Subject: Folding camera quadcopter for beginners

We wind small brushless motors and want to sell a complete aircraft that uses them: a folding camera quadcopter for first-time pilots, 20,000 a year. We make the remote already, and the picture goes to the pilot's phone over 5 GHz Wi-Fi.

It must fly on four of our 1503 motors. Each is 18 mm across and 10.6 mm high, with three M1.6 threads at 6.2 mm radius in its base and two more, 12.3 mm apart, in the top of its turning bell. They give 4,200 rpm/V, take 5 A at most and are wound for a 3.7 V supply. We expect 30 W in hover and 0.22 h (13 minutes) in the air on one charge.

All-up mass is to stay under 200 g. Folded, it goes into a pouch of 155 x 135 x 60 mm. In flight it should sweep no more than 320 mm either way, so that it passes through inner doors.

The camera records 1080p and must look anywhere from level to straight down. The aircraft should hold its place over a floor by itself.

Beginners will hit walls at walking pace, say 1.5 m/s. They must be able to change a damaged blade with a small screwdriver. The battery comes out by hand, can't go in upside down and charges on its own from a USB-C phone charger. Children will carry it loose in a pocket, so nothing may reach the cell.

It is used in dry, calm air at 5 to 40 °C.

Without motors and remote, we aim at a works cost of 2,500 rupees, assembled. We have assembly benches and are open on how the parts are made and by whom.

# The design

**Thirteen minutes from one cell**

The flight time rules the mass more than the 200 g limit does. At 30 W, 0.22 h takes 6.6 Wh. A pouch cell of 1,800 mAh at 3.7 V holds 6.66 Wh and weighs 33 g. Hover power grows with weight to the power 1.5, so an aircraft that needs 30 W at 164 g would need 40 W at 200 g and land after 10 minutes. I set the budget at 164 g, or 0.40 N per rotor.

Rotor size comes next. For a given lift, the power falls in proportion to the diameter. A 76 mm rotor would be easy to stow, but against one of 116 mm it takes 1.53 times the power, about 46 W, and flies for 0.14 h. I choose 116 mm. I estimate 3.9 mN m at 8,400 rpm in hover. The motor gives 2.27 mN m per ampere, so with its idle current it takes about 2 A. Counted cautiously at the full 3.7 V, four take 29.6 W. At full speed, about 11,600 rpm, I expect 78 g of lift each, in all 1.9 times the 164 g budget and 1.7 times the 180 g I now estimate. The controller holds each motor to 4.2 A, so the four can draw 16.8 A and the whole aircraft 18 A, within the battery connector's 20 A.

**Getting 284 mm into the pouch**

The rear rotors turn at z = 21 mm, beside the body, and pass 5 mm outside the rear hinge blocks. An arm 10 mm shorter would put the blades into them. That sets the rear motors 72.6 mm along their arms; the front ones sit at 73.8 mm. The motors stand 168 mm apart in front and 166 behind, and the discs sweep 284 by 264 mm.

Fixed arms can't meet the pouch. With folding ones, the front pair swings aft and the rear pair forward, 115 degrees each. At one level they would collide: each reaches about 83 mm from its hinge to the far side of its motor cup, and the hinges on a side are only 68 mm apart. So I put the front arms 26 mm above the rear ones, and they pass over the folded rear rotors with more than 6 mm to spare. The price is an order for the user: rear arms first.

A one-piece propeller laid along the folded arm would still stick out past nose and tail, to about 193 mm overall. Two blades that swing on the bell lie back along the arm instead. They also give way when they meet a wall, and each comes off with one screw. The screw's shoulder seats on the bell, so tightening it doesn't clamp the blade. A blade weighs about 0.65 g with its centre 27 mm from the shaft, which makes 26 N at full speed. Its eye bears that on 2.2 x 1.8 mm, or 6.6 MPa, which unfilled nylon carries while it still fills a 0.3 mm trailing edge.

The front discs pass over the corners of the nose. The blades therefore rise by 1 degree. Even so, I estimate only 0.9 mm under a tip that droops at rest.

An arm at full lift puts 0.77 N x 74 mm = 57 mN m on its hinge. A 3 mm steel pin, pressed into the arm, turns in two seats, about 13 mm apart over their outer ends, and the lift loads each with some 4 N. With 0.1 mm of play, the arm can rock by 0.4 degrees. To hold the arm open, a friction hinge would need the same effort all the way round and would not press the arm onto its stop. I use a stainless leaf, 24 x 6 x 0.35 mm, of about 16 N/mm. Its nose, pushed back 0.4 mm, presses with 6.4 N on a flank at 36 degrees: 6.4 x tan 36 x 8.3 mm = 39 mN m onto the stop. The motor's reaction at 4.2 A, less its idle current, is about 9 mN m. The leaf is sheared from strip and formed, so it costs little.

Three motor leads run inside each arm and leave it 4.4 mm from the hinge axis. Folding then moves them by only 9 mm, which a little slack takes up.

**A lens that looks at the floor**

A three-axis gimbal would give steadier pictures, but the cost target rules it out. One 2 g servo tilts the camera in plain moulded bearings. Set in line with the tilt axis, the servo would stand out past 26 mm beside the lens, where a bump lands first. Behind the camera it lies in a box, 17.75 mm from the tilt axis. Two gears alone would span that only if one were over 18 mm across, and even the round cheek measures just 17.8 mm. An idler solves it: 20, 17 and 17 teeth of module 0.5.

The servo's 18 mN m become 21 at the camera. The camera's weight needs under 0.4 mN m, and a small torsion spring that takes up the backlash needs 2.1 at most. Ninety degrees of tilt take 106 of the servo's 160. The tilt axis is 11.5 mm above the ground, and the housing's chin swings a little over 1 mm clear of it.

A second camera in the belly looks down for position hold.

**The pack in a pocket**

The cell sits in a case of 29.6 x 75.8 x 18.6 mm with room for its own charger, fuse, protection and USB-C socket. The case slides in from the tail. Two ribs in the tail opening fit steps along the lid's top edges and refuse a pack that is upside down. The latch is a tongue under the case's floor, so it needs no opening toward the cell. Base and lid are welded by ultrasound, which leaves no screws for a child to undo.

**Eighteen ABS mouldings per aircraft**

Shells, power key, arms with their covers, camera parts and pack case come to 18 pieces in ABS, 360,000 a year, so injection moulding is the clear choice. It asks for even walls, mostly 1.0 to 1.2 mm here, and draft. The arms are channels open downward, closed by screwed covers; the front covers carry the legs. The body splits into belly cover, lower shell and top shell, so that most features draw up or down. Only the rear hinge blocks and the tail need slides in the lower shell's mould. A flat wall meets the front blades and motor cups first, but a door edge or table corner that comes between the rotors meets the visor. I make that of smoked polycarbonate, to take about 0.5 x 0.18 kg x (1.5 m/s)² = 0.20 J. The outer tilt gears are acetal and the idler is nylon, so that unlike plastics rub.

Motors, servo, cameras, video module, cell and connectors are bought or supplied.

**Building up from the belly**

The belly cover takes its leaves, downward camera and video module, then the rear arms with their motors and blades. The lower shell, already carrying camera and visor, closes over them and is screwed from below. The front leaves and arms drop in next, then the flight board, on posts above the battery tunnel. The board's leads are plugged in before the top shell goes on. A scoop in its nose lets air onto the board. For service, with the pack out, four screws from below free the top shell and open the board and the front hinges.

**What I can promise**

- Mass: under 200 g isn't shown yet, and my budget of 164 g may not hold. I estimate the pieces together at nearer 180 g, without the pack's missing circuit; the first aircraft must be weighed with it.
- Pouch: met. Folded, it is 137 mm long, about 116 wide over the laid-back blades and 51 high, within 155 x 135 x 60.
- Sweep: met, 284 by 264 mm of the 320 allowed.
- Hover power: to be tested. The 29.6 W count the full 3.7 V, which a motor needs only at 11,600 rpm. To lift 180 g it turns at about 8,800 rpm, on at most 3.7 x 8,800 / 11,600 = 2.8 V, and takes 2.2 A. Its controller steps the voltage down with little loss, so the four take about 4 x 2.2 x 2.8 = 24.6 W. The video module's 1.2 W and up to 1.1 W for the flight board bring that to about 27, a tenth under your 30 but built on estimates.
- Flight time: missed in practice. At 27 W the cell gives 0.247 h if drained completely, and about 0.20 h with a fifth kept for landing; at 30 W that falls to about 0.18 h. A larger cell would add weight and length, so I leave this for you to decide: is about 0.18 h at 30 W enough, or do you want at least 30 x 0.22 / 0.8 = 8.25 Wh, and more hover power with it?
- Motors and 3.7 V supply: met. One 3.7 V cell feeds them, and 4.2 A stays under their 5 A. Freshly charged, it gives 4.2 V, so the controller must also hold them to the 11,600 rpm I reckon the blades for.
- Camera: 1080p and level to straight down, met. The bought video module sends the picture over 5 GHz Wi-Fi.
- Position hold: to be tested.
- Blade change: met by the layout; the screw's hold is to be tested. One screw holds each blade. Threadlocker would need a fresh drop at every change, and without it a blade can fly off. So the screws carry a dry nylon locking patch, and each spare blade comes with a new one. A blade that swings at full speed drags on the shoulder with about 26 N x 0.3 x 1.1 mm = 9 mN m. A screw tightened to 50 mN m takes about 33 to undo, even without its patch.
- Hand-removed pack and upside-down guard: met. The latch lifts with about 4 N, and an upturned floor 29 mm wide can't pass the 26 mm between the ribs.
- Enclosed cell: missed as yet. The lid's USB-C opening, 9.4 x 3.5 mm, needs its socket to fill it, the 1.2 mm hole over the charge lamp needs a clear plug, and the contacts need the fuse and protection against a short.
- USB-C charging: missed as yet, and then to be tested. The case has room for charger and socket, but their circuit has still to be worked out. It must hold the cell to 4.2 V, and stop once it is full or whenever the sensor on it reads too hot or too cold.
- Wall bumps at 1.5 m/s: to be tested.
- Use at 5 to 40 °C: to be tested in hover. Nothing is sealed, which dry air allows.
- Works cost: not costed, so your 2,500 rupees aren't shown. Parts, moulding and assembly must be priced before release. The single tilt axis, plain bearings, formed leaves and ABS mouldings serve it.

Three risks stay open. The front tips clear the nose by under a millimetre at rest; if they touch on the first aircraft, the blades must rise by more than 1 degree. The camera can touch deep carpet if it looks halfway down at landing, so the flight controller must first turn it level. And pulling the pack is the only true isolation, since the key on top switches transistors and parts no contacts. A rotor that starts during a blade change can cut, and a key that the flight controller reads would leave the motors live whenever that controller hangs. So the key works a latch chip of its own on the flight board, which cuts the motors' supply whatever the flight controller does. This is still to be tested with the controller hung. Even so, the pack must come out before a blade is changed, and the leaflet with the spare blades must say so.

Besides the tests and the costing, two things hold up the release: the pack's missing parts, since the model that follows has no charger, USB-C socket, fuse, protection or plug for the lamp hole, and your answer on flight time.

design.py (build123d, millimetres) builds the pieces and their assembly, and ends with product, the parts list, where each made piece names the folder of its shop programs. Its other words: bodies: what moves as one, the first standing still; joins: how the copies of a body hold; joints: a tree, each at 0 in the pose drawn; after: joints that move first; holds_by: the pair that keeps a setting, or hand, or load; stops: copies that meet at the end of a range; couples: gears, screws, belts and cables; springs: their two ends; cables: drawn only; order: each copy with the way it comes from, and how far; show: about six seconds of the product at work; comes_out: pulls right out; bends: pressed aside as the other moves; limbs: a latch, tab or flap that bends as part of its piece; yearly: how many are made in a year; spec: the ratings, loads, sizes and flows of such a product; drives: what moves each axis; tools: tool points with their payload; balances: it walks, flies, swims or balances. Part 1 of 3:

FILE: design.py
"""Folding camera quadcopter. z is up, the nose points to -y, the aircraft's left to +x."""

import math
from functools import cache

from build123d import *


# ---------------------------------------------------------------- mouldings and fasteners
WALL = 1.2
THIN = 1.0
RUNNING, SLIP = 0.2, 0.1  # play of moulded fits
PRESSED = 0.08  # interference of moulded press fits
DRAFT, RIB_DRAFT, BOSS_DRAFT = 0.7, 0.55, 0.8
TAP_D, TAP_HEAD_D, TAP_HEAD_H = 1.7, 3.2, 1.4  # thread-forming screws for plastics
PILOT_D, CLEAR_D, WELL_D = 1.35, 1.9, 3.6
BOSS_D, TOWER_D = 3.8, 5.7
SPIGOT_D, SPIGOT_H = 6.2, 1  # a rim on each shell screw's tower centres the boss of the other shell
MEDIUM, LONG = 5, 6

# ---------------------------------------------------------------- body: levels
TUB_Z, WING_Z, PAN_Z = 2.8, 4.8, 5.2
SKIRT_Z, LOW_SEAM, LEDGE_Z = 9.4, 15.2, 24.5
DECK_Z, TRAY_Z, TOP_SEAM = 19.5, 31.5, 41.3  # deck and seams
UNDER_DECK = DECK_Z - WALL
CHEST_Y, PAN_Y, STEP_Y = -48, -35.2, 2.5
TUB_FRONT = [(STEP_Y + 0.3, 0), (STEP_Y + 0.05, SKIRT_Z), (STEP_Y + 0.4, LOW_SEAM + 1)]
SEAM_LINE = [(-100, TOP_SEAM), (-15.4, TOP_SEAM), (-14.6, 44.5), (31, 44.1), (60, 41.2)]  # (y, z)

# ---------------------------------------------------------------- body: plans, the left half from nose to tail, as (x, y, bow)
NOSE = [(14.5, -79.6), (28.7, -71.3), (30.1, -58)]
NOSE_BOW = 1.1
BROW = [(16, -70.3), (29.7, -62.3, 0.3)]
BROW_BOW = 2
SHOULDER = (30.7, -25)
WAIST = [(20.9, -15.8, 0.3), (20, 29.5)]
TAIL = [(17.9, 31.8), (17.5, 60)]
CHEST = (19.1, CHEST_Y)
LEDGE_X = 19.3
TAIL_LINE = [(49.3, 0), (56.2, LEDGE_Z), (54.6, 38.3), (50.6, 54)]  # (y, z)
TAIL_CORNER = (15.4, 5)  # where the rounding begins, and its radius
BLOCK = [(15, 13.6), (30.8, 22.8), (30.8, 37.6), (15, 46.8)]
BLOCK_Z, BLOCK_SLOPE, BLOCK_BEVEL, BLOCK_CORNER = 23, 0.33, (1.1, 2.6), 1.8
SILL_DROP = 0.6

# ---------------------------------------------------------------- body: the roof is one section swung about a level axis
ROOF_R, ROOF_Y, ROOF_Z = 315, -3, 51.4
CROWN = (16.2, -0.9)
EAVES = [(18, -1.4), (27, -1.5), (34, -8.3)]
WAIST_BEVEL = [(15.5, 0.6), (22, -7)]
TAIL_BEVEL = [(12.9, 2.3), (18.4, -4.4)]
TAIL_STEP = [(12, 25), (24, 33)]
FACET = [(15, (-10.3, 45.4), (-14.6, 50.2)), (33, (-27.2, 45.4), (-36.5, 48.1))]  # x, foot and head of the shoulder's rear facet
RECESS = [(17.3, -11), (19.7, -11), (19, 23), (17, 22)]
RECESS_DEPTH = 0.3
PAD = [(7.3, 23.9), (11.8, 23.9), (17, 29.5), (17, 58), (7.3, 58)]
PAD_APEX, GROOVE = 4.5, 0.35
DISC_AT, DISC_D, DISC_Z, DISH_D, DISH_DEPTH, DISC_BLEND = (12.5, 36), 9.4, 50.7, 7.6, 0.4, 0.6
SCOOP = [(13.2, -76), (12.4, -64.8, 0.7), (10, -62.4)]
SCOOP_BOW, SCOOP_Z, SCOOP_LEAN = 0.6, 43.9, 32
GRILLE_RIBS, GRILLE_PITCH, GRILLE_RIB = 9, 2.85, 1.2
WINDOW_Y, WINDOW_L, WINDOW_W = 36.8, 23, 6.2
KEY_Y, KEY_D, KEY_TRAVEL, KEY_PLAY = -2.3, 5.8, 0.25, 0.3
FOOT_AT = (20.6, 26.6)

# ---------------------------------------------------------------- body: inside
TUNNEL_X, TUNNEL_Z = 15, 38.3
ARCH_YS, ARCH_W, PORTAL_Y = (-11, 13), 6, 43.5
SHELL_SCREWS = [(24, -54, 38), (9.5, 46.8, TOP_SEAM - WALL)]  # x, y, level of the head's seat
BELLY_SCREWS, BELLY_SEAT = [(12.5, -21), (8.6, 34)], 10
EAR_AT = (4.5, -32)
RISER_AT, RISER = (17.6, 23.5), (2.4, 10)
DECK_WINDOWS = [((0, 1), (20, 13)), ((0, 23.5), (20, 10))]
HATCH_AT, HATCH = (0, -24.5), (12.4, 8.2)
VISOR_SCREW, VISOR_SEAT, VISOR_LUG = (8.3, -68.8), 37.4, (4.2, 1.5)  # the lug's width and thickness
GUIDE_H, SILL_Y, RAIL_X, RAIL_Z = 2, 53.4, 12.7, DECK_Z - SLIP  # the pack's side guides, sill and floor rails
RAMP = (1.8, 0.6)  # length and height of its lead-ins
GRIP_X, GRIP_Y = 9, 50.4  # the finger recess behind the latch's lip
VENTS, VENT = (4, 3.4, -6), (1.5, 12)

# ---------------------------------------------------------------- visor and lamps
VISOR_CHIN = [(0, 34.3), (12.5, 34.3, -0.9), (22, 30.8), (34, 31.6)]  # (x, z)
VISOR_BLEND = 0.8
PANEL_X, PANEL_LINE, PANEL_SIDE = 13.2, [(-82, 40.3), (-60, 46.7)], 3.6  # the sunk panel between the lamps' brows, (y, z)
MARK_Y, MARK = -74.2, (2, 0.2)  # width and depth of the two marks on it
LAMP_AT, LAMP_Y, LAMP_D = (22, 36.4), -68.8, 5
CUP_FLOOR_Y = LAMP_Y - 2

# ---------------------------------------------------------------- arms: x runs out from the hinge, z up from the rim
HINGE_X, HINGE_Y, OPEN, FOLD = 22, 34, 30, 115
FRONT = {"length": 73.8, "z": 30.6, "step": (16.5, 23), "way": -1}
REAR = {"length": 72.6, "z": 4.6, "step": (24.5, 30.5), "way": 1}
ARMS = {"front": FRONT, "rear": REAR}
OFFSET, ARM_W = 3.8, 9.8
ROOT_Z, ROOT_TOP, CROWN_Z = 4.1, 10.3, 11.5
HUB_R, HEEL, HUB_RIBS = 7.5, 2.5, (45, 146)
STOP_RIB = (13, 2.6)  # backs the wall where it meets its stop, and leaves a way for the leads
CREASE, CREASE_SKEW = 19, 38
CUP_D, CUP_BORE, CUP_FLOOR, CUP_SEAT = 20.3, 18, 4.6, 6
LEAD_D, LEAD_R, LEAD_SLOT = 1, 4.4, (6.6, 2.6)
LEAD_ANGLE = 180 - OPEN + FOLD / 2
COVER_START, COVER_T, HAT_Z, HAT_SEAT = 9.5, 1.1, 2.8, 1.6
LEG_TOP, LEG_TIP = (1.6, 4.2, 6.3), (2.5, 2.1, 3.6)  # shift, half thickness, half width
PIN_D, PIN_L, PIN_Z = 3, 14, 1.4  # the pin is tight in the hub and turns in two seats 13 apart: 0.4 degrees of rock
SHIM_D, SHIM_T, PIN_BOSS_Z = 7, 0.5, 5.1
BOSS_Z, SOCKET_Z = PIN_BOSS_Z - SLIP, ROOT_TOP + SHIM_T
# Detent: the nose of a 16 N/mm leaf lies on one flank of a greased notch, and pushes the arm onto its stop with 39 mN m.
# It takes 90 mN m to fold an arm, and it snaps home from 12 degrees; a motor's reaction is 9 mN m at most.
LEAF_L, LEAF_W, LEAF_T, LEAF_PRELOAD = 24, 6, 0.35, 0.4
NOSE_H, NOSE_R, NOSE_SLOPE = 1.3, 1.4, 45
NOTCH_R, NOTCH_SLOPE, NOTCH_LIP, NOTCH_LEAD, SEATED_R = 5.85, 32, 0.4, 4, 6.55
NOTCHES = (180 - OPEN - NOTCH_LEAD, 180 - OPEN + FOLD + NOTCH_LEAD)
LEAF_X = HINGE_X - SEATED_R + LEAF_PRELOAD - NOSE_H - LEAF_T
LEAF_Z = ROOT_TOP - LEAF_W

# ---------------------------------------------------------------- 1503 motor, z up from its base, and rotor
BELL_D, BELL_Z, MOTOR_H, SPOKE_T = 18, 4.6, 10.6, 2.2
STATOR_D, STATOR_Z, STATOR_H, TEETH, POLES = 15, 4.6, 3, 9, 12
SHAFT_D, BEARING_D, BEARING_H, TUBE_D, TUBE_H = 1.5, 4, 2, 5.2, 7.9
LUG_R, LUG_H, LUG_ANGLES, M16 = 6.2, 2.7, (0, 120, 240), 1.6
PIVOT_R = 6.15
ROTOR_ANGLE = {"front": 53.8, "rear": -48.5}
BLADE_POSE = {("rear", 1, 0): -2.5, ("rear", -1, 0): -9}
ROOT_R, ROOT_L, ROOT_T, ROOT_BLEND = 3.1, 8.6, 2.5, 0.6
ROOT_PLAY = 0.15  # under the screw's head: a tip droops 1.8 at rest
SHOULDER_D, SHOULDER_L, HEAD_D, HEAD_H, THREAD_L = 2.2, 1.95, 3, 0.85, 2.15
M16_PITCH, RELIEF, HEAD_ROUND = 0.35, 0.5, 0.4
BLANK_D = M16 - 0.65 * M16_PITCH
BLADE_ROWS = [(1.5, -2, 2, 1.4, 1.5, 0, 1.5), (5, -4, 3.5, 1, 1.8, 0.1, 1.5), (8.5, -6.1, 5.1, 0.1, 2.1, 0.3, 1.5), (12, -7.3, 5.8, -1, 2.3, 0.45, 1.45),
              (15.5, -7.1, 5.7, -1.5, 2.3, 0.5, 1.4), (28, -5.5, 5.15, -1.55, 1.6, 0.4, 1.2), (40, -3.95, 4.6, -1.3, 0.85, 0.3, 1.05),
              (52.5, -2.35, 4.1, -1.1, 0.1, 0.2, 0.9)]  # x, trailing and leading y, trailing and leading z, camber, thickness
BLADE_RUNS = (BLADE_ROWS[:5], BLADE_ROWS[4:])  # the flaring root and the tapering span
AEROFOIL = [(0.02, 0.42), (0.1, 0.8), (0.3, 1), (0.55, 0.92), (0.8, 0.65)]  # share of the chord from the nose, share of the thickness
BLADE_L, BLADE_TIP_R, BLADE_EDGE = 52, 2.3, 0.3
BLADE_CONE = 1  # degrees up from the root, so that the front tips clear the nose by 0.9 when they droop

# ---------------------------------------------------------------- camera: the housing's y and z count from the tilt axis
CHEEK_Y, TILT_Z, TILT_POSE = -67.5, 11.5, 5
TILT_Y = CHEEK_Y - 2  # ahead of the cheeks' centre, so that the housing's chin swings 1.2 clear of the ground
CAMERA_W, CAMERA_R, FACE_Y, CAMERA_SEAM, FACE_DRAFT, LIP_BLEND = 22.8, 8.1, -6.9, -3, 3.5, 0.4
CAMERA_FACE = [(8.2, -7.3, 0.9), (11.2, -4.3, 0.2), (11.2, 4.3, 0.9), (8.2, 7.3)]
LENS_X, LENS_D, CAMERA_SCREW_X = -5.4, 4.6, 5.5
LENS_SHOULDER, MODULE_L, CAMERA_JOINT = FACE_Y + 0.6 + THIN, 9, 1.5
TRUNNION_D, TRUNNION_X, GEAR_SEAT = 3, 17.8, (4.4, 3.4)
CHEEK_R, CHEEK_X, BRACKET_X, CHEEK_BLEND = 8.9, 11.8, 17.3, 0.4
CHEEK_STEPS = [(14.4, 18.4), (10.6, 19.6)]
CHEEK_BAND = [(BRACKET_X - 0.4, -53.2), (BRACKET_X, -51.6)]  # the facet by which each side widens behind its cheek
CHEEK_WELL = (14.7, 5.4, 3)  # x, height over the axis, diameter
BRACKET_Z, BRACKET_T, BRACKET_END = (5.3, 17.7), 1.1, -35.4
LUG_Y, EAR_T, WINDOW_X = -33.2, 1.5, -9
MODULE, GEAR_TEETH, PINION_TEETH, GEAR_X, GEAR_W, IDLER_PIN = 0.5, 20, 17, 12, 2.8, 2.3
IDLER_Y = TILT_Y + MODULE * (GEAR_TEETH + PINION_TEETH) / 2
IDLER_RIB_Y = IDLER_Y + 0.3  # the rib whose end keeps the idler on its pin
SERVO_Y = IDLER_Y + MODULE * PINION_TEETH
SERVO_L, SERVO_T, SERVO_H, SERVO_NOSE, SERVO_X, SPLINE_D, SPLINE_FLAT = 16, 8.2, 15, 3.8, 11.6, 2.6, 0.9
# A torsion spring on the right trunnion turns the camera up with 1.2 to 2.1 mN m, and so keeps all teeth on one flank.
BIAS_WIRE, BIAS_R, BIAS_PITCH, BIAS_TURNS, BIAS_PRELOAD, BIAS_X, BIAS_LEGS = 0.3, 2.7, 0.34, 7, 120, -14.4, (6.3, 4.4)
BIAS_PEG_D, BIAS_PEG_R = 1.4, 4.6

# ---------------------------------------------------------------- battery pack
PACK_X, PACK_YS, PACK_SEAM, PACK_TOP = 14.8, (-20, 55.8), 33.4, 38.1
REBATE, PACK_CHAMFER = (12.8, 36.1), 1.2  # x and z of the steps along the lid's top edges
LID_WALL, WELD_W, WELD_T = 1.5, 0.6, 0.17  # the weld fills a step in the base's rim; the lid's energy director is twice as high
CELL, CELL_Y, FOAM = (27, 62, 10.4), 13.5, (22, 48, 0.8)
FOAM_CORNER = 2
CELL_Z = DECK_Z + THIN + FOAM[2]
CHARGER_W, CHARGER_YS, CHARGER_T = 24, (-18.7, 54.5), 0.8
CHARGER_PEGS, PEG_D = [(9.2, -14), (9.2, 38)], 1.5
LATCH_W, LATCH_T, LATCH_Z, KEEL_YS = 12, (2, 1.5), LOW_SEAM + SLIP, (20, 31)  # the tongue tapers from its root to its lip; 4 N lift it
CATCH_Y, BARB, BARB_GAP, LIP_Y, LIP_Z = GRIP_Y - WALL, 1.3, 0.2, 54.4, 12
CELL_PAD_AT, CHARGE_LAMP_AT, PROP_X = (8.5, 50), (0.4, 12), 2.3
BEAD, BEAD_AT, BEAD_PAD_AT = (1.8, 4), (0, CELL_Y + CELL[1] / 2, CELL_Z + 3), (0.8, 48)  # the thermistor on the cell, and its lands
USB_MOUTH = (9.4, 3.5)  # USB Type-C receptacle shell 8.94 x 3.26
SOCKET, CONTACT_PITCH, CONTACT_Z = (12, 7, 3.5), 6, 35.15

# ---------------------------------------------------------------- boards and units
BOARD_Z, BOARD_T, BOARD_HOLE_D, BOARD_CORNER = 42.5, 1, 2, 1
BOARD_PLAN = [(13.2, -46.6), (13.2, -23), (17, -20), (17, 16.5), (13.2, 18), (13.2, 31)]
BOARD_SCREW_X = 12.5
MOTOR_SOCKETS = {"front": (8.7, -HINGE_Y), "rear": (8.7, RISER_AT[1] + 1)}
SIGNAL_SOCKETS = {"lamps": (-8, -43.2), "servo": (0, -43.2), "video": (8, -43.2)}
PLUG_Y = PACK_YS[0] - 3.6
SWITCH_H, SWITCH_BODY, PLUNGER_D, ANTENNA_AT = 5, 1.5, 2, (-14.2, -16.4)
KEY_LATCH, KEY_LATCH_AT = (2.9, 1.6, 1.2), (0, 6)  # the chip by which the power key cuts the motors' supply
KEY_GRIP = 0.02  # interference of the key on the plunger
ANTENNA, VIDEO_ANTENNA, RADIO_ANTENNA = (5, 22, 0.3), (10, 18.5, TUB_Z + WALL), (0, -58, TRAY_Z + WALL)
VIDEO, VIDEO_AT, VIDEO_SCREWS = (18, 30, 0.8), (0, -12, 11), [(-7, -24.5), (6.5, 0.7)]
VIDEO_FACE = VIDEO_AT[2] + VIDEO[2]
VIDEO_SOCKETS = {"camera": (-3.6, -23.8), "flight": (1.4, -23.8), "down": (-3, 0.2)}  # two stand under the deck's hatch, one lies facing aft
VIDEO_COAX = (7.4, -3)
SENSOR, DOWN_CAMERA_Y = 8.5, 17

FAR = 100


# ================================================================ sketches and features
def outline(corners, level=0.0, inset=0.0):
    """A level sketch through corners (a, b), or (a, b, bow) where the next side bulges outward; level may depend on a."""
    points = [Vector(*c[:2]) for c in corners]
    sides = list(zip(points, points[1:] + points[:1]))
    turn = math.copysign(1, sum(p.cross(q).Z for p, q in sides))
    outs = [(q - p).normalized().cross(Vector(0, 0, turn)) for p, q in sides]
    chords = [(q - p).length for p, q in sides]
    points = [p - (a + b) * (inset / (1 + a.dot(b))) for p, a, b in zip(points, outs[-1:] + outs, outs)]
    up = lambda p: p + Vector(0, 0, level(p.X) if callable(level) else level)
    return Face(Wire([Edge.make_three_point_arc(up(p), up((p + q) / 2 + out * c[2] * (q - p).length / chord), up(q)) if len(c) > 2 and c[2] else Edge.make_line(up(p), up(q))
                      for p, q, out, c, chord in zip(points, points[1:] + points[:1], outs, corners, chords)]))


def both(half, first_bow=0, last_bow=0):
    """The corners of a symmetric outline from those of its +x half; the bows are those of the two sides that cross the middle."""
    bows = [c[2] if len(c) > 2 else 0 for c in half[:-1]]
    return ([(*c[:2], b) for c, b in zip(half, bows + [last_bow])]
            + [(-c[0], c[1], b) for c, b in zip(half[::-1], bows[::-1] + [first_bow])])


def eased(corners, r):
    """The same run of convex corners, with all but the first and the last rounded."""
    points, rounded = [Vector(*c) for c in corners], []
    for before, p, after in zip(points, points[1:], points[2:]):
        a, b = (before - p).normalized(), (after - p).normalized()
        half = math.radians(a.get_angle(b) / 2)
        start, end = p + a * (r / math.tan(half)), p + b * (r / math.tan(half))
        rounded += [(start.X, start.Y, r * (1 - math.sin(half))), (end.X, end.Y)]
    return [corners[0], *rounded, corners[-1]]


def sided(corners, side):
    return [(side * c[0], *c[1:]) for c in corners]


def pairs(*places):
    return [(side * p[0], p[1]) for p in places for side in (1, -1)]


def span(a0, a1, b0, b1):
    return [(a0, b0), (a1, b0), (a1, b1), (a0, b1)]


def centred(at, width, length):
    return span(at[0] - width / 2, at[0] + width / 2, at[1] - length / 2, at[1] + length / 2)


def oblong(at, width, length):
    """Corners of a slot with round ends that lies along the second axis."""
    r, half = width / 2, (length - width) / 2
    return [(at[0] + r, at[1] - half), (at[0] + r, at[1] + half, r), (at[0] - r, at[1] + half), (at[0] - r, at[1] - half, r)]


def polar(r, angle, about=(0, 0)):
    return about[0] + r * math.cos(math.radians(angle)), about[1] + r * math.sin(math.radians(angle))


def turned(corners, angle, to=(0, 0)):
    return [(*polar(math.hypot(*c[:2]), math.degrees(math.atan2(c[1], c[0])) + angle, to), *c[2:]) for c in corners]


def taper(height, draft=DRAFT):
    return abs(height) * math.tan(math.radians(draft))


def prism(corners, start, end, inset=0.0, draft=DRAFT, plane=Plane.XY, mode=Mode.ADD, true_at=None):
    """Extrudes an outline from start to end, narrowing by the draft; it has its drawn size at true_at, or at start."""
    solid = extrude(outline(corners, start, inset), end - start, dir=(0, 0, 1), mode=Mode.PRIVATE).solid()
    if draft:
        walls = [f for f in solid.faces() if f.bounding_box().size.Z > abs(end - start) / 2]
        solid = solid.draft(walls, Plane.XY.offset(start if true_at is None else true_at), math.copysign(1, end - start) * draft)
    return feature([plane.location * solid], mode)


def posts(places, d, start, end, draft=BOSS_DRAFT, plane=Plane.XY, mode=Mode.ADD):
    """Round bosses or cored holes, d across at start and narrowing toward end."""
    height, solids = abs(end - start), []
    for a, b in places:
        base = Plane((a, b, start), (1, 0, 0), (0, 0, end - start))
        solid = Solid.make_cone(d / 2, d / 2 - taper(height, draft), height, base) if draft else Solid.make_cylinder(d / 2, height, base)
        solids.append(plane.location * solid)
    return feature(solids, mode)


def pilots(places, mouth, bottom, plane=Plane.XY):
    """Cored holes for thread-forming screws."""
    posts(places, PILOT_D + taper(bottom - mouth, RIB_DRAFT), mouth, bottom, RIB_DRAFT, plane, CUT)


def spigots(places, level):
    """Seats in the rims of screw towers, each with a lead-in, for the other shell's bosses."""
    posts(places, BOSS_D + SLIP, level, level + SPIGOT_H, draft=-8, mode=CUT)


def feature(solids, mode):
    if mode != Mode.PRIVATE:
        add(solids, mode=mode)
    return solids[0] if len(solids) == 1 else Compound(solids)


def across(corners, half=FAR, mode=Mode.ADD):
    """A (y, z) outline taken through the whole width."""
    return prism(corners, -half, half, draft=0, plane=Plane.YZ, mode=mode)


CUT, KEEP, TOOL = Mode.SUBTRACT, Mode.INTERSECT, Mode.PRIVATE
ALONG_Y = Plane.XZ  # sketches in (x, z); levels count toward the nose


def arm_plan(corners, arm, side, swing=0):
    """Corners in an arm's own plan, as they lie in the body."""
    local = [(c[0], c[1] * arm["way"], *c[2:]) for c in corners]
    return sided(turned(local, arm["way"] * (OPEN - swing), (HINGE_X, arm["way"] * HINGE_Y)), side)


def hinges(arm):
    return pairs((HINGE_X, arm["way"] * HINGE_Y))


# ================================================================ the skin; inset gives the room inside it
def swung(sketch, apex=ROOF_Y, mode=Mode.ADD):
    """A cross-section (x, height over the crown) swung along the roof's arch."""
    axis = Axis((0, apex, ROOF_Z - ROOF_R), (1, 0, 0))
    section = Plane((0, apex, ROOF_Z), (1, 0, 0), (0, -1, 0)) * sketch
    return feature([revolve(section.rotate(axis, -14), axis, 31, mode=TOOL).solid()], mode)


def roof(inset=0.0, apex=ROOF_Y, mode=Mode.ADD):
    """The top of the body: a parabolic crown between stepped eaves."""
    edges = outline(both([(EAVES[-1][0], -40), *EAVES[::-1], CROWN]), 0, inset).edges().sort_by(Axis.Y)
    left, right = edges[-1] @ 0, edges[-1] @ 1
    crown = Edge.make_bezier(left, Vector(0, left.Y - 2 * CROWN[1]), right)
    return swung(Face(Wire([*edges[:-1], crown])), apex, mode)


def bevel(line, side, inset=0.0):
    """What a chamfer along the roof's edge takes away."""
    return swung(outline(sided([*line, (40, line[1][1]), (40, 5), (line[0][0], 5)], side), 0, -inset), mode=TOOL)


def behind_facet(side, inset):
    sections = []
    for x, foot, head in FACET:
        low, high = (Vector(*foot) + (Vector(*head) - Vector(*foot)) * t - Vector(0, 1.35 * inset) for t in (-1.2, 2.4))
        sections.append(Plane.YZ * outline([(low.X, low.Y), (40, low.Y), (40, high.Y), (high.X, high.Y)], side * x))
    return loft(sections, ruled=True, mode=TOOL)


def behind_tail(inset=0.0, mode=CUT):
    """The tail's face, which curves forward at both sides."""
    x, r = TAIL_CORNER
    sections = [outline(both([(x, y - inset, -0.29 * r), (x + r, y - inset - r), (FAR, y - inset - r), (FAR, FAR)]), z) for y, z in TAIL_LINE]
    return feature([loft(sections, ruled=True, mode=TOOL).solid()], mode)


def under_seam(mode):
    return across([*SEAM_LINE, (SEAM_LINE[-1][0], -FAR), (SEAM_LINE[0][0], -FAR)], mode=mode)


def trim_roof(inset):
    """The chamfers of waist and tail, the shoulders' facets and the tail's face."""
    for side in (1, -1):
        add(bevel(WAIST_BEVEL, side, inset) & behind_facet(side, inset), mode=CUT)
        aft = prism(sided([*TAIL_STEP, (TAIL_STEP[1][0], 70), (TAIL_STEP[0][0], 70)], side), 30, 60, -inset, 0, mode=TOOL)
        add(bevel(TAIL_BEVEL, side, inset) & aft, mode=CUT)
    behind_tail(inset)


def scoop(inset):
    prism(both(SCOOP, 0, SCOOP_BOW), SCOOP_Z - inset, SCOOP_Z + 5, -inset * 0.6, -SCOOP_LEAN, mode=CUT)


PLAN = both([*BROW, SHOULDER, *WAIST, *TAIL], BROW_BOW)
FLANK = [CHEST, (WAIST[0][0], -20, 0.33), WAIST[1]]
TRUNK = both([*FLANK, *TAIL])
UNDERBODY = both([*FLANK, (LEDGE_X + 0.2, 60)])
TRAY = both([*BROW, SHOULDER, (WAIST[0][0] - 3.2, WAIST[0][1] + 3)], BROW_BOW)


@cache
def canopy(inset=0.0):
    with BuildPart() as skin:
        prism(PLAN, TOP_SEAM - 3, 56, inset, true_at=TOP_SEAM)
        roof(inset, mode=KEEP)
        if not inset:
            for side in (1, -1):
                add(roof(0, PAD_APEX, TOOL) & prism(sided(PAD, side), 44, 54, draft=8, mode=TOOL, true_at=49))
        trim_roof(inset)
        scoop(inset)
    return skin.part


def hinge_block(side, inset=0.0, start=LOW_SEAM):
    """The rear hinge's housing, with its sloping, bevelled top."""
    corners, (width, height) = sided(BLOCK if inset else eased(BLOCK, BLOCK_CORNER), side), BLOCK_BEVEL
    top = lambda x: BLOCK_Z - inset + (BLOCK[1][0] - abs(x)) * BLOCK_SLOPE
    lean = taper(8) * bool(inset)
    return loft([outline(corners, start, inset), outline(corners, lambda x: top(x) - height, inset + lean),
                 outline(corners, top, inset + lean + width)], ruled=True, mode=TOOL)


@cache
def upper_room(wall=WALL):
    """The lower shell's room over the deck."""
    with BuildPart() as room:
        prism(TRUNK, 48, DECK_Z - WALL + wall, wall, true_at=TOP_SEAM)
        prism(TRAY, 48, TRAY_Z + wall, wall, true_at=TOP_SEAM)
        prism(span(-FAR, FAR, TAIL_LINE[2][0] - 1.4 - wall, FAR), 0, FAR, draft=0, mode=CUT)
    return room.part


@cache
def lower_room():
    """The lower shell's room under the deck and in the hinge blocks."""
    with BuildPart() as room:
        prism(UNDERBODY, 0, UNDER_DECK, WALL + taper(TOP_SEAM - SKIRT_Z) - 0.1, 0.5, true_at=SKIRT_Z)
        behind_tail(WALL)
        across(span(TAIL_LINE[1][0] - 4, FAR, -1, FAR), mode=CUT)
        trunk = prism(TRUNK, 40, UNDER_DECK, -0.05, true_at=TOP_SEAM, mode=TOOL)
        for side in (1, -1):
            add(hinge_block(side, WALL, LOW_SEAM - 3) - trunk)
    return room.part


def tunnels():
    """What the core forms from below: the battery's way under each arch, with a ramp at its rear edge, and out of the tail,
    where two ribs fit the rebates of the pack's lid and refuse a pack that is upside down."""
    way = lambda ys, x, top: prism(span(-x, x, *ys), 10, top, draft=RIB_DRAFT, true_at=top, mode=TOOL)
    ways = [way((PORTAL_Y, 62), TUNNEL_X, REBATE[1] + RUNNING) + way((PORTAL_Y, 62), REBATE[0] + RUNNING, TUNNEL_Z)]
    for y in ARCH_YS:
        front, rear = y - ARCH_W / 2 - 0.2, y + ARCH_W / 2 + 0.2
        ramp = across([(rear - RAMP[0], TUNNEL_Z - 1), (rear - RAMP[0], TUNNEL_Z), (rear + 1, TUNNEL_Z + RAMP[1] * (1 + 1 / RAMP[0])), (rear + 1, TUNNEL_Z - 1)], REBATE[0] + RUNNING, TOOL)
        ways.append(way((front, rear), TUNNEL_X, TUNNEL_Z) + (ramp & prism(span(-FAR, FAR, front, rear), 0, FAR, draft=RIB_DRAFT, true_at=TUNNEL_Z, mode=TOOL)))
    return ways


def screw_wells():
    return [posts(pairs((x, y)), WELL_D + taper(2 * (seat - 30)), 30, seat, mode=TOOL) for x, y, seat in SHELL_SCREWS]


def ledge_pockets(inset=0.0):
    """They core out the tail's ledges from below."""
    return [prism(sided(span(TUNNEL_X + WALL + 0.1, LEDGE_X - WALL - 0.2, PORTAL_Y + 1.5, 51), side), UNDER_DECK - 1, LEDGE_Z - WALL - inset, inset, mode=TOOL)
            for side in (1, -1)]


def arm_slot(arm, side):
    """The opening that an arm swings through; its two jambs are the arm's stops."""
    inner, outer = OFFSET - ARM_W / 2 + taper(ROOT_Z), OFFSET + ARM_W / 2 - taper(ROOT_Z)
    corners = (arm_plan([(HEEL, 0), (HEEL, outer), (30, outer)], arm, side) + arm_plan([(30, 0)], arm, side, FOLD / 2)
               + arm_plan([(24, inner), (HEEL + 6, inner)], arm, side, FOLD))
    return prism(corners, arm["z"] + ROOT_Z - SILL_DROP * (1.5 + arm["way"] / 2), 50, draft=-DRAFT, true_at=arm["z"] + ROOT_Z, mode=TOOL)


def leaf_seats(arm, floor, room):
    """Two corner posts that back each detent spring, with a ledge that it stands on and a web toward the side wall."""
    top, ledge = arm["z"] + ROOT_TOP, arm["z"] + LEAF_Z
    near, back = LEAF_L / 2 - 0.7, LEAF_X - WALL
    for side in (1, -1):
        for end in (1, -1):
            y = lambda along: arm["way"] * HINGE_Y + end * along
            far = LEAF_L / 2 + (0.02 if end == arm["way"] else 0.25)  # the notch pushes the leaf against one end; the other is free to slide
            web = LEAF_X + (3.6 if arm is REAR and end > 0 else 5.4)
            corner = [(back, y(near)), (LEAF_X, y(near)), (LEAF_X, y(far)), (web, y(far)), (web, y(far + 1.6)), (back, y(far + 1.6))]
            add(prism(sided(corner, side), floor, top, draft=RIB_DRAFT, true_at=ledge, mode=TOOL) & room)
            prism(sided(span(back + 0.3, LEAF_X + 1.2, y(near + 0.3), y(far + 0.5)), side), floor, ledge, draft=RIB_DRAFT, true_at=ledge)


def leaf_keepers(arm, start):
    """Ribs that come down over each detent spring."""
    level = arm["z"] + ROOT_TOP + 0.4
    for x, y in pairs(*((LEAF_X + 0.4, arm["way"] * (HINGE_Y + along)) for along in (-7.5, 7.5))):
        yield prism(centred((x, y), 2.4, WALL), start, level, true_at=level, mode=TOOL)


def nose_notches():
    """Ways through the nose wall for the lamps' leads and the visor's lugs."""
    cuts = [(LAMP_AT[0], 4.4, LAMP_AT[1] - 1.6), (VISOR_SCREW[0], VISOR_LUG[0] + 2 * RUNNING, VISOR_SEAT)]
    return [prism(centred((side * x, -69), width, 12), z, 50, draft=-DRAFT, mode=TOOL) for x, width, z in cuts for side in (1, -1)]


# ================================================================ shells
@cache
def make_top_shell():
    with BuildPart() as shell:
        add(canopy())
        for at in pairs(DISC_AT):
            disc = posts([at], DISC_D + 0.3, SEAM_LINE[3][1] + 0.6, DISC_Z, draft=1.5, mode=TOOL)
            add(disc.fillet(DISC_BLEND, disc.edges().sort_by(Axis.Z)[-1:]))
        posts(pairs(DISC_AT), DISH_D + 0.8, DISC_Z + DISH_DEPTH, DISC_Z - DISH_DEPTH, draft=45, mode=CUT)
        for side in (1, -1):
            add(prism(sided(RECESS, side), 40, 55, draft=0, mode=TOOL) & bevel(WAIST_BEVEL, side, RECESS_DEPTH), mode=CUT)
            (x0, y0), (x1, y1), (x2, y2) = PAD[:3]
            seam = [(x0, y0 - 0.6), (x1 + 0.25, y1 - 0.6), (x2 + 0.5, y2 - 0.35), (x2, y2 + 0.1), (x1, y1 + 0.1), (x0, y0 + 0.1)]
            add(prism(sided(seam, side), 40, 55, draft=0, mode=TOOL) - roof(GROOVE, mode=TOOL), mode=CUT)
        # grille on the scoop's back wall: ribs, with cooling slots between them
        for k in range(1 - GRILLE_RIBS, GRILLE_RIBS):
            x = k * GRILLE_PITCH / 2
            y = SCOOP[2][1] + SCOOP_BOW * (1 - (x / SCOOP[2][0]) ** 2) - 0.3 * (abs(x) > SCOOP[2][0])
            if k % 2:
                prism(centred((x, y + 0.4), GRILLE_PITCH - GRILLE_RIB - 0.1, 1.4), TOP_SEAM, 50, draft=0, mode=CUT)
            else:
                rib = [(y - 0.9, SCOOP_Z - 0.3), (y + 1.6, SCOOP_Z - 0.3), (y + 1.6, SCOOP_Z + 1.9), (y - 0.4, SCOOP_Z + 1.4)]
                prism(rib, x - GRILLE_RIB / 2, x + GRILLE_RIB / 2, draft=0, plane=Plane.YZ)
        add(canopy(WALL), mode=CUT)
        under_seam(CUT)
        # screw bosses, hinge-pin sockets and spring keepers
        inside = [posts(pairs((x, y)), BOSS_D + 0.3, 54, seat + WALL, mode=TOOL) for x, y, seat in SHELL_SCREWS]
        inside += [posts(hinges(FRONT), TOWER_D + 0.2, 54, FRONT["z"] + SOCKET_Z, mode=TOOL), *leaf_keepers(FRONT, 54)]
        add([solid & roof(WALL / 2, mode=TOOL) for group in inside for solid in group.solids()])
        for x, y, seat in SHELL_SCREWS:
            pilots(pairs((x, y)), seat, seat + MEDIUM + 0.6)
        pin_seats(hinges(FRONT), FRONT["z"] + SOCKET_Z, FRONT["z"] + PIN_Z + PIN_L + RUNNING)
        # power key and tail window
        add([posts([(0, KEY_Y)], KEY_D + 0.45, 49, 53, mode=TOOL),
             prism(oblong((0, WINDOW_Y), WINDOW_W + 0.2, WINDOW_L + 0.2), 44, 55, draft=0, mode=TOOL)], mode=CUT)
    return shell.part


def pin_seats(places, mouth, bottom):
    """Blind, parallel seats in which the hinge pins turn, with a lead-in."""
    way = math.copysign(1, bottom - mouth)
    posts(places, PIN_D + SLIP, bottom, mouth, draft=0, mode=CUT)
    posts(places, PIN_D + 0.9, mouth, mouth + way * 0.5, draft=45, mode=CUT)


def ear_faces(x):
    """The levels of the underside and the top of the camera bracket's drafted ear."""
    lean = taper(CHEEK_X - x, RIB_DRAFT)
    return BRACKET_Z[1] - EAR_T + lean, BRACKET_Z[1] - lean


@cache
def make_lower_shell():
    with BuildPart() as shell:
        prism(TRUNK, 47, SKIRT_Z, true_at=TOP_SEAM)
        prism(TRAY, 47, TRAY_Z, true_at=TOP_SEAM)
        for side in (1, -1):
            add(hinge_block(side))
            ledge = [(16, LOW_SEAM), (LEDGE_X, LOW_SEAM), (LEDGE_X, LEDGE_Z), (16, LEDGE_Z + LEDGE_X - 16)]
            prism(sided(ledge, side), -HINGE_Y, -60, draft=0, plane=ALONG_Y)
        across([(STEP_Y - 0.3, 0), (STEP_Y, SKIRT_Z), (STEP_Y + 0.3, LOW_SEAM), (FAR, LOW_SEAM), (FAR, 0)], mode=CUT)
        behind_tail()
        add([upper_room(), lower_room()], mode=CUT)
        add([arm_slot(FRONT, side) for side in (1, -1)], mode=CUT)
        # battery tunnel: two arches that carry the flight board, a portal at the tail, side guides and two ribbed stops
        for y in ARCH_YS:
            prism(centred((0, y), 2 * TUNNEL_X + 2 * WALL, ARCH_W), DECK_Z - 0.5, TUNNEL_Z + WALL, draft=RIB_DRAFT, true_at=TUNNEL_Z)
            posts(pairs((BOARD_SCREW_X, y)), BOSS_D + 0.4, TUNNEL_Z + 0.5, BOARD_Z)
            pilots(pairs((BOARD_SCREW_X, y)), BOARD_Z, TUNNEL_Z - 1)
        prism(span(-17, 17, PORTAL_Y + 0.3, TAIL_LINE[2][0] - 2), DECK_Z - 0.5, TUNNEL_Z + WALL, draft=RIB_DRAFT, true_at=TUNNEL_Z)
        inner, front, rear = TUNNEL_X + 0.1, PACK_YS[0] + 4, RISER_AT[1] + RISER[1] / 2 + 0.5
        for side in (1, -1):
            guide = [(inner, front), (inner + WALL, front), (inner + WALL, rear), (inner + 3.5, rear), (inner + 1.8, rear + 3), (inner + 1.8, PORTAL_Y + 1), (inner, PORTAL_Y + 1)]
            prism(sided(guide, side), DECK_Z - 0.5, DECK_Z + GUIDE_H, draft=0)
        for x, y in pairs((9, PACK_YS[0] - 0.1 - WALL / 2)):
            prism(centred((x, y), 5, WALL), DECK_Z, DECK_Z + 5)
            prism(span(x - WALL / 2, x + WALL / 2, y - 4, y), DECK_Z, DECK_Z + 5)
        under_seam(KEEP)
        # towers for the top shell's screws, bosses for belly cover and camera bracket
        for (x, y, seat), floor in zip(SHELL_SCREWS, (TRAY_Z, TUNNEL_Z)):
            posts(pairs((x, y)), SPIGOT_D + taper(2 * (seat - floor)), floor + 0.5, seat + WALL + SPIGOT_H)
            spigots(pairs((x, y)), seat + WALL)
            posts(pairs((x, y)), CLEAR_D, floor, 45, draft=0, mode=CUT)
        add([*tunnels(), *screw_wells()], mode=CUT)
        across([(PORTAL_Y - RAMP[0], DECK_Z), (PORTAL_Y + 0.2, DECK_Z - RAMP[1]), (PORTAL_Y + 0.2, DECK_Z + 1), (PORTAL_Y - RAMP[0], DECK_Z + 1)], TUNNEL_X, CUT)
        posts(pairs(*BELLY_SCREWS), BOSS_D + 0.2, UNDER_DECK + 0.5, BELLY_SEAT + WALL)
        for x, y in pairs(EAR_AT):
            posts([(x, y)], BOSS_D + 0.4, UNDER_DECK + 0.5, ear_faces(x)[1])
        posts(pairs(EAR_AT), BOSS_D + 0.2, DECK_Z - 0.5, BRACKET_Z[1] + MEDIUM + 0.6)
        pilots(pairs(*BELLY_SCREWS), BELLY_SEAT, BELLY_SEAT + LONG + 1.5)
        pilots(pairs(EAR_AT), BRACKET_Z[1] - 1, BRACKET_Z[1] + MEDIUM - 0.4)
        # hinges
        posts(hinges(FRONT), SHIM_D - 0.4, FRONT["z"] + PIN_Z - RUNNING - THIN, FRONT["z"] + BOSS_Z, draft=0)
        pin_seats(hinges(FRONT), FRONT["z"] + BOSS_Z, FRONT["z"] + PIN_Z - RUNNING)
        for side, at in zip((1, -1), hinges(REAR)):
            add(posts([at], TOWER_D - 0.2, 28, REAR["z"] + SOCKET_Z, mode=TOOL) & hinge_block(side, WALL / 2, LOW_SEAM - 3))
        pin_seats(hinges(REAR), REAR["z"] + SOCKET_Z, REAR["z"] + PIN_Z + PIN_L + RUNNING)
        posts(hinges(REAR), PIN_D - 0.8, LOW_SEAM, BLOCK_Z + 1, mode=CUT)
        leaf_seats(FRONT, DECK_Z - 0.5, upper_room(WALL / 2))
        add(list(leaf_keepers(REAR, UNDER_DECK + 0.5)))
        # ways for the camera bracket, the cables and the pack's keel, bosses for the visor's screws
        prism(span(-BRACKET_X - 0.15, BRACKET_X + 0.15, CHEST_Y - 3, CHEST_Y + 3), 0, BRACKET_Z[1] + 0.15, draft=RIB_DRAFT, true_at=BRACKET_Z[1], mode=CUT)
        for at, size in [(HATCH_AT, HATCH), *DECK_WINDOWS, *((at, RISER) for at in pairs(RISER_AT))]:
            prism(centred(at, *size), UNDER_DECK - 1, DECK_Z + 1, draft=0, mode=CUT)
        slot = LATCH_W / 2 + 0.3
        prism(both([(slot, KEEL_YS[0]), (slot, PORTAL_Y - 3), (slot + 1, PORTAL_Y + 0.5)]), UNDER_DECK - 1, DECK_Z + 1, draft=0, mode=CUT)
        add(ledge_pockets(), mode=CUT)
        for x, y in pairs(VISOR_SCREW):
            prism([(x + BOSS_D / 2, y - 2.4), (x + BOSS_D / 2, y, BOSS_D / 2), (x - BOSS_D / 2, y), (x - BOSS_D / 2, y - 2.4)], TRAY_Z + 0.5, VISOR_SEAT, true_at=VISOR_SEAT)
        pilots(pairs(VISOR_SCREW), VISOR_SEAT, TRAY_Z + WALL)
        add(nose_notches(), mode=CUT)
    return shell.part


def finger_recess(inset=0.0):
    """Room for a fingertip behind the latch's lip; the top of its front wall is the catch."""
    return prism(span(-GRIP_X, GRIP_X, GRIP_Y, 70), 0, DECK_Z + 1, -inset, true_at=LOW_SEAM, mode=TOOL)


@cache
def belly_form(inset=0.0):
    """Pan, tub and hinge wings of the belly cover."""
    lean = taper(TOP_SEAM - LOW_SEAM)
    with BuildPart() as form:
        loft([outline(UNDERBODY, TUB_Z + inset, inset * 1.25 + 3), outline(UNDERBODY, LOW_SEAM, inset + lean)], ruled=True)
        front = [(STEP_Y + 0.7 + inset, 0), (STEP_Y + 0.35 + inset, LOW_SEAM + 1)] if inset else TUB_FRONT
        across([*front, (-FAR, LOW_SEAM + 1), (-FAR, 0)], mode=CUT)
        pan = loft([outline(UNDERBODY, PAN_Z + inset, inset * 1.5 + 3.2), outline(UNDERBODY, SKIRT_Z, inset + 1.1)], ruled=True, mode=TOOL)
        end = STEP_Y + 0.3 - inset * 0.6
        add(pan & across([(PAN_Y + inset, SKIRT_Z + 1), (PAN_Y + inset + 0.2, 0), (end, 0), (end, SKIRT_Z + 1)], mode=TOOL))
        for side in (1, -1):
            wing = [(BLOCK[0][0] - 2, BLOCK[0][1] - 1.2), *BLOCK[1:3], (BLOCK[3][0] - 2, BLOCK[3][1] + 1.2)]
            prism(sided(wing if inset else eased(wing, BLOCK_CORNER), side), LOW_SEAM, WING_Z + inset, inset)
        behind_tail(inset)
        add(finger_recess(inset), mode=CUT)
    return form.part


def belly_wells():
    return posts(pairs(*BELLY_SCREWS), WELL_D + taper(2 * BELLY_SEAT), 0, BELLY_SEAT, mode=TOOL)


def belly_gap():
    """The tub's front wall is open over the pan."""
    return prism(span(-15, 15, STEP_Y - 2, STEP_Y + 4), PAN_Z + WALL + 0.3, 20, draft=-DRAFT, mode=TOOL)


@cache
def make_belly_cover():
    with BuildPart() as cover:
        add(belly_form())
        for at in pairs(FOOT_AT):
            prism(oblong(at, 4.6, 7.5), WING_Z + 0.5, 0, draft=8)
        add([belly_form(WALL), belly_gap(), *(arm_slot(REAR, side) for side in (1, -1))], mode=CUT)
        for at in pairs(FOOT_AT):
            prism(oblong(at, 2.4, 5.3), WING_Z + WALL + 0.1, WALL, draft=8, mode=CUT)
        # hinges: pin bosses, stops for the arms' heels, spring seats
        posts(hinges(REAR), SHIM_D - 0.3, WING_Z + 0.5, REAR["z"] + BOSS_Z)
        pin_seats(hinges(REAR), REAR["z"] + BOSS_Z, REAR["z"] + PIN_Z - RUNNING)
        for side in (1, -1):
            stop = arm_plan([(HEEL, HUB_R), (HEEL, HUB_R + 2.6), (0.8, HUB_R + 5.5), (-1.9, HUB_R + 0.6)], REAR, side)
            prism(stop, WING_Z + 0.5, LOW_SEAM - 1, true_at=REAR["z"] + ROOT_Z)
        leaf_seats(REAR, TUB_Z + 0.8, belly_form(WALL / 2))
        # a sill and two rails carry the pack from the tail to the deck
        sill = across([(SILL_Y - 1.25, LOW_SEAM - 1), (SILL_Y - 0.3, DECK_Z - 2), (SILL_Y, RAIL_Z), (FAR, RAIL_Z), (FAR, LOW_SEAM - 1)], mode=TOOL)
        sill &= prism(span(-TUNNEL_X, TUNNEL_X, 0, FAR), LOW_SEAM - 1, RAIL_Z, draft=RIB_DRAFT, true_at=RAIL_Z, mode=TOOL)
        rails = [prism(centred((x, PORTAL_Y + 10.5), WALL, 20), TUB_Z + 0.6, RAIL_Z, draft=RIB_DRAFT, true_at=RAIL_Z, mode=TOOL) for x in (RAIL_X, -RAIL_X)]
        add([sill - finger_recess() - behind_tail(mode=TOOL), *(rail - behind_tail(WALL / 2, TOOL) for rail in rails)])
        # screw towers, video module posts, the downward camera's seat and vents
        for (x, y), floor in zip(BELLY_SCREWS, (PAN_Z, TUB_Z)):
            posts(pairs((x, y)), SPIGOT_D + 0.2, floor + 0.5, BELLY_SEAT + WALL + SPIGOT_H)
        spigots(pairs(*BELLY_SCREWS), BELLY_SEAT + WALL)
        posts(pairs(*BELLY_SCREWS), CLEAR_D, 0, LOW_SEAM, draft=0, mode=CUT)
        add(belly_wells(), mode=CUT)
        posts(pairs(SHELL_SCREWS[1]), WELL_D, 0, TUB_Z + 2, draft=0, mode=CUT)  # a driver's way to the top shell's rear screws
        posts(VIDEO_SCREWS, BOSS_D, PAN_Z + 0.5, VIDEO_AT[2])
        pilots(VIDEO_SCREWS, VIDEO_AT[2], VIDEO_AT[2] + VIDEO[2] - MEDIUM - 0.5)
        prism(centred((0, DOWN_CAMERA_Y), SENSOR + 2.3, SENSOR + 2.3), TUB_Z + 0.5, TUB_Z + 6)
        prism(centred((0, DOWN_CAMERA_Y), SENSOR + 0.1, SENSOR + 0.1), TUB_Z + WALL, TUB_Z + 7, draft=-DRAFT, mode=CUT)
        posts([(0, DOWN_CAMERA_Y)], LENS_D + 0.4, 0, TUB_Z + 2, draft=0, mode=CUT)
        count, pitch, y = VENTS
        for k in range(count):
            prism(oblong(((k - (count - 1) / 2) * pitch, y - VENT[1] / 2), *VENT), 0, PAN_Z + 2, draft=0, mode=CUT)
    return cover.part

@cache
def visor_form(inset=0.0):
    with BuildPart() as form:
        prism(both(NOSE, NOSE_BOW), 28, 50, inset, 0)
        roof(inset, mode=KEEP)
        chin = both([(VISOR_CHIN[-1][0], 20), *[(*p[:2], q[2] if len(q) > 2 else 0) for p, q in zip(VISOR_CHIN[:0:-1], VISOR_CHIN[-2::-1])]])
        prism(chin, 56, 84, -inset, -1, ALONG_Y, CUT, true_at=79)
        loft([ALONG_Y * outline(both([(PANEL_X, z), (PANEL_X + PANEL_SIDE, z + 2)]), -y, -inset) for y, z in PANEL_LINE], ruled=True, mode=CUT)
        if not inset:
            front = form.faces().filter_by(lambda face: abs(face.normal_at().Z) < 0.01 and face.normal_at().Y < 0)
            fillet({edge for face in front for edge in face.edges() if edge.bounding_box().min.Y < BROW[1][1]}, VISOR_BLEND)
    return form.part


def visor_room(inset=WALL):
    """The visor's hollow; the corners in front of the lamps stay solid round their cups."""
    return visor_form(inset) & prism(both([(12.6, -84), (13.4, LAMP_Y - 1), (40, LAMP_Y - 1), (40, -50)]), 20, 60, draft=0, mode=TOOL)


def behind_brow(mode):
    return prism(both([BROW[0], BROW[1][:2], (FAR, BROW[1][1]), (FAR, 0)], BROW_BOW), 0, FAR, draft=0, mode=mode)


def lamp_cup(side):
    rims = [(CUP_FLOOR_Y, LAMP_AT[0], 4.9, 3.2), (-81, LAMP_AT[0] - 2, 7.2, 4.3)]
    return loft([Plane((side * x, y, LAMP_AT[1]), (1, 0, 0), (0, -1, 0)) * Face(Wire.make_ellipse(a, b)) for y, x, a, b in rims], mode=TOOL)


def lug_hole(side):
    return posts(sided([VISOR_SCREW], side), CLEAR_D, VISOR_SEAT - 1, FAR, draft=0, mode=TOOL)


@cache
def make_visor():
    with BuildPart() as visor:
        add(visor_form())
        add([visor_room(), lamp_cup(1), lamp_cup(-1)], mode=CUT)
        posts(pairs(LAMP_AT), LAMP_D + 0.1, 60, 75, draft=0, plane=ALONG_Y, mode=CUT)
        behind_brow(CUT)
        (y0, z0), (y1, z1) = PANEL_LINE
        for x, y in pairs(VISOR_SCREW):
            prism(centred((x, z0 + (MARK_Y - y0) * (z1 - z0) / (y1 - y0) - MARK[1] + 1), MARK[0], 2), -MARK_Y, FAR - 15, draft=-2, plane=ALONG_Y, mode=CUT)
            # a lug that reaches in through the nose wall, for an upright screw
            prism(centred((x, VISOR_SEAT + VISOR_LUG[1] / 2), *VISOR_LUG), -NOSE[0][1], -y - VISOR_LUG[0] / 2, draft=RIB_DRAFT, plane=ALONG_Y, true_at=-y)
        add([lug_hole(side) for side in (1, -1)], mode=CUT)
    return visor.part


KEY_TOP = ROOF_Z - 0.05
KEY_FLANGE = ROOF_Z - WALL - 0.08 - KEY_PLAY


@cache
def make_power_key():
    """A cap that is pressed onto the switch's plunger; its flange closes the gap under the roof, and never holds the switch down."""
    plunger_top = BOARD_Z + BOARD_T + SWITCH_H
    with BuildPart() as key:
        posts([(0, 0)], KEY_D, KEY_FLANGE - 0.5, KEY_TOP, draft=0)
        posts([(0, 0)], KEY_D + 2, KEY_FLANGE - 0.9, KEY_FLANGE, draft=0)
        posts([(0, 0)], PLUNGER_D + 2.1, KEY_FLANGE - 0.5, plunger_top - 2, draft=0)
        posts([(0, 0)], PLUNGER_D - KEY_GRIP, plunger_top - 2, plunger_top, draft=0, mode=CUT)
        posts([(0, 0)], PLUNGER_D + 0.5, plunger_top - 2, plunger_top - 1.6, draft=45, mode=CUT)
        prism(oblong((0, -0.6), 0.5, 3), KEY_TOP - 0.25, KEY_TOP, draft=0, mode=CUT)
    return key.part


@cache
def make_tail_window():
    with BuildPart() as window:
        prism(oblong((0, WINDOW_Y), WINDOW_W, WINDOW_L), 40, 55, draft=0)
        roof(mode=KEEP)
        add(prism(oblong((0, WINDOW_Y), WINDOW_W + 2, WINDOW_L + 2), 40, 55, draft=0, mode=TOOL) & roof(WALL + 0.03, mode=TOOL))
        roof(WALL + THIN + 0.03, mode=CUT)
    return window.part


# ================================================================ arms
def hub(inset, start, end):
    """The hub, with two notches for the detent spring's nose: one for the open arm, one for the folded."""
    with BuildPart() as drum:
        with BuildSketch(Plane.XY.offset(ROOT_Z)) as plan:
            Circle(HUB_R - inset)
            apex = NOTCH_R - inset / math.cos(math.radians(NOTCH_SLOPE))
            for angle in NOTCHES:
                add(outline(turned([(apex, 0), polar(6, NOTCH_SLOPE - 90, (apex, 0)), polar(6, 90 - NOTCH_SLOPE, (apex, 0))], angle)), mode=CUT)
            if not inset:
                chamfer(plan.vertices().filter_by(lambda v: math.hypot(v.X, v.Y) > apex + 0.1 and v.X < HUB_R / 2), NOTCH_LIP)
        extrude(plan.sketch.moved(Pos(0, 0, start - ROOT_Z)), end - start, dir=(0, 0, 1))
        draft(drum.faces().filter_by(lambda face: abs(face.normal_at().Z) < 0.5), Plane.XY.offset(ROOT_Z), BOSS_DRAFT)
    return drum.part


def leaf_lead_in():
    """A chamfer under the open arm's notch, which pushes the detent spring aside at assembly."""
    apex = NOTCH_R + 0.3
    flanks = turned([(apex, 0), polar(5, NOTCH_SLOPE - 90, (apex, 0)), polar(5, 90 - NOTCH_SLOPE, (apex, 0))], NOTCHES[0])
    return loft([outline(flanks, ROOT_Z - 0.2, -0.95), outline(flanks, ROOT_Z + 1.4)], ruled=True, mode=TOOL)


def beam(start, end, inset=0.0, mode=Mode.ADD):
    """The arm's crowned section, from start to end along it."""
    half, top = ARM_W / 2 - inset, CROWN_Z - inset
    side = [(half + taper(2), -2), (half - taper(top - 2.2), top - 2.2, 0.25), (half - 1, top - 1)]
    bar = prism([(OFFSET + c[0], *c[1:]) for c in both(side, 0, 1)], start - 1, end, draft=0, plane=Plane.YZ, mode=TOOL)
    return feature([bar - prism(span(-30, start, -30, 30), -5, 20, draft=-DRAFT, true_at=ROOT_Z, mode=TOOL)], mode)


def under_arm(arm, lift=0.0, mode=CUT):
    """All below the arm's rim, which steps up toward the hinge."""
    near, far = arm["step"]
    shift = lift * 0.3
    return prism([(-20, ROOT_Z + lift), (near + shift, ROOT_Z + lift), (far + shift, lift), (FAR, lift), (FAR, -FAR), (-20, -FAR)], -FAR, FAR, draft=0, plane=ALONG_Y, mode=mode)


def root_flat(inset=0.0):
    """Flattens the crown near the hinge, up to a slanted crease."""
    level = ROOT_TOP - inset
    wedge = prism([(-40, level), (inset / 8, level), (12, level + 3), (-40, level + 3)], -30, 30, draft=0, plane=ALONG_Y, mode=TOOL)
    return Location((CREASE, OFFSET, 0), (0, 0, CREASE_SKEW)) * wedge


def cover_screws(arm):
    return [(arm["step"][1] + 4.5, OFFSET), (arm["length"] - 21, OFFSET)]


@cache
def arm_room(which, inset=WALL):
    """The channel, the hollow hub and the well under the motor."""
    arm = ARMS[which]
    cup = [(arm["length"], OFFSET)]
    with BuildPart() as room:
        beam(HEEL + inset + 1, arm["length"], inset)
        add(root_flat(inset), mode=CUT)
        posts(cup, CUP_D + 2 * inset - 2.2, CUP_FLOOR + WALL - inset, 20, draft=-14, mode=CUT)
        add(hub(inset - 0.2, 0, ROOT_TOP - inset))
        posts(cup, CUP_BORE + 0.05 + 2 * (WALL - inset), -2, CUP_FLOOR + WALL - inset)
    return room.part


@cache
def arm_body(which):
    arm = ARMS[which]
    cup, inner = [(arm["length"], OFFSET)], OFFSET - ARM_W / 2
    with BuildPart() as body:
        beam(HEEL, arm["length"])
        add(root_flat(), mode=CUT)
        posts(cup, CUP_D + 0.6, ROOT_TOP, 14, draft=-35, mode=CUT)
        add(hub(0, ROOT_Z, ROOT_TOP))
        prism([(12.5, inner + 0.3), (4, 0), (5.6, -4.6, -0.7)], ROOT_Z, ROOT_TOP - 0.9)
        posts(cup, CUP_D, 0, ROOT_TOP)
        under_arm(arm)
        posts(cup, CUP_BORE, CUP_SEAT, 14, draft=-BOSS_DRAFT, mode=CUT)
        add([arm_room(which), leaf_lead_in()], mode=CUT)
        # pin boss with two ribs, the leads' slots, motor screw holes and the cover's bosses
        for angle in HUB_RIBS:
            add(prism(turned(span(0, 14, -WALL / 2, WALL / 2), angle), ROOT_TOP, PIN_BOSS_Z + 0.3, draft=RIB_DRAFT, mode=TOOL) & arm_room(which, WALL / 2))
        x, y = STOP_RIB
        add(prism(span(x - WALL / 2, x + WALL / 2, y, ARM_W), ROOT_TOP, PIN_BOSS_Z + 0.3, draft=RIB_DRAFT, mode=TOOL) & arm_room(which, WALL / 2))
        posts([(0, 0)], PIN_D + 2.6, ROOT_TOP - 0.5, PIN_BOSS_Z)
        posts([(0, 0)], PIN_D - PRESSED, ROOT_TOP, 0, draft=0, mode=CUT)
        posts([(0, 0)], PIN_D + 0.8, ROOT_TOP, ROOT_TOP - 0.4, draft=45, mode=CUT)
        prism(turned(oblong((LEAD_R, 0), *LEAD_SLOT[::-1]), LEAD_ANGLE), ROOT_TOP - 2, 14, draft=0, mode=CUT)
        prism(oblong((arm["length"] - LUG_R, OFFSET), *LEAD_SLOT[::-1]), CUP_FLOOR - 1, CUP_SEAT + 1, draft=0, mode=CUT)
        posts([polar(LUG_R, a, cup[0]) for a in LUG_ANGLES], M16 + 0.2, CUP_FLOOR - 1, CUP_SEAT + 1, draft=0, mode=CUT)
        posts(cup, TUBE_D + 0.1, CUP_FLOOR - 1, CUP_SEAT + 1, draft=0, mode=CUT)
        posts(cover_screws(arm), BOSS_D, CROWN_Z - 0.8, HAT_Z)
        pilots(cover_screws(arm), HAT_Z, CROWN_Z - WALL - 0.4)
    return body.part


def other_hand(part):
    with BuildPart() as mirrored:
        add(part)
        mirror(about=Plane.XZ, mode=Mode.REPLACE)
    return mirrored.part


def make_front_arm_right():
    return arm_body("front")


def make_front_arm_left():
    return other_hand(arm_body("front"))


def make_rear_arm_left():
    return arm_body("rear")


def make_rear_arm_right():
    return other_hand(arm_body("rear"))


def leg(inset=0.0):
    """The front leg, or its hollow: an oval that tapers to the ground."""
    ends = [(LEG_TOP, 0.5 + inset * 2), (LEG_TIP, 0.6 - FRONT["z"] + inset * 3)]
    ovals = [Plane((FRONT["length"] + shift, 0, z)) * Face(Wire.make_ellipse(a - inset, b - inset)) for (shift, a, b), z in ends]
    if not inset:
        shift, a, b = LEG_TIP
        ovals.append(Plane((FRONT["length"] + shift, 0, -FRONT["z"])) * Face(Wire.make_ellipse(a - 0.5, b - 0.5)))
    return loft(ovals, ruled=True, mode=TOOL)


def hat_wells(arm):
    return posts([(x, 0) for x, _ in cover_screws(arm)], WELL_D, -1, HAT_SEAT, draft=0, mode=TOOL)
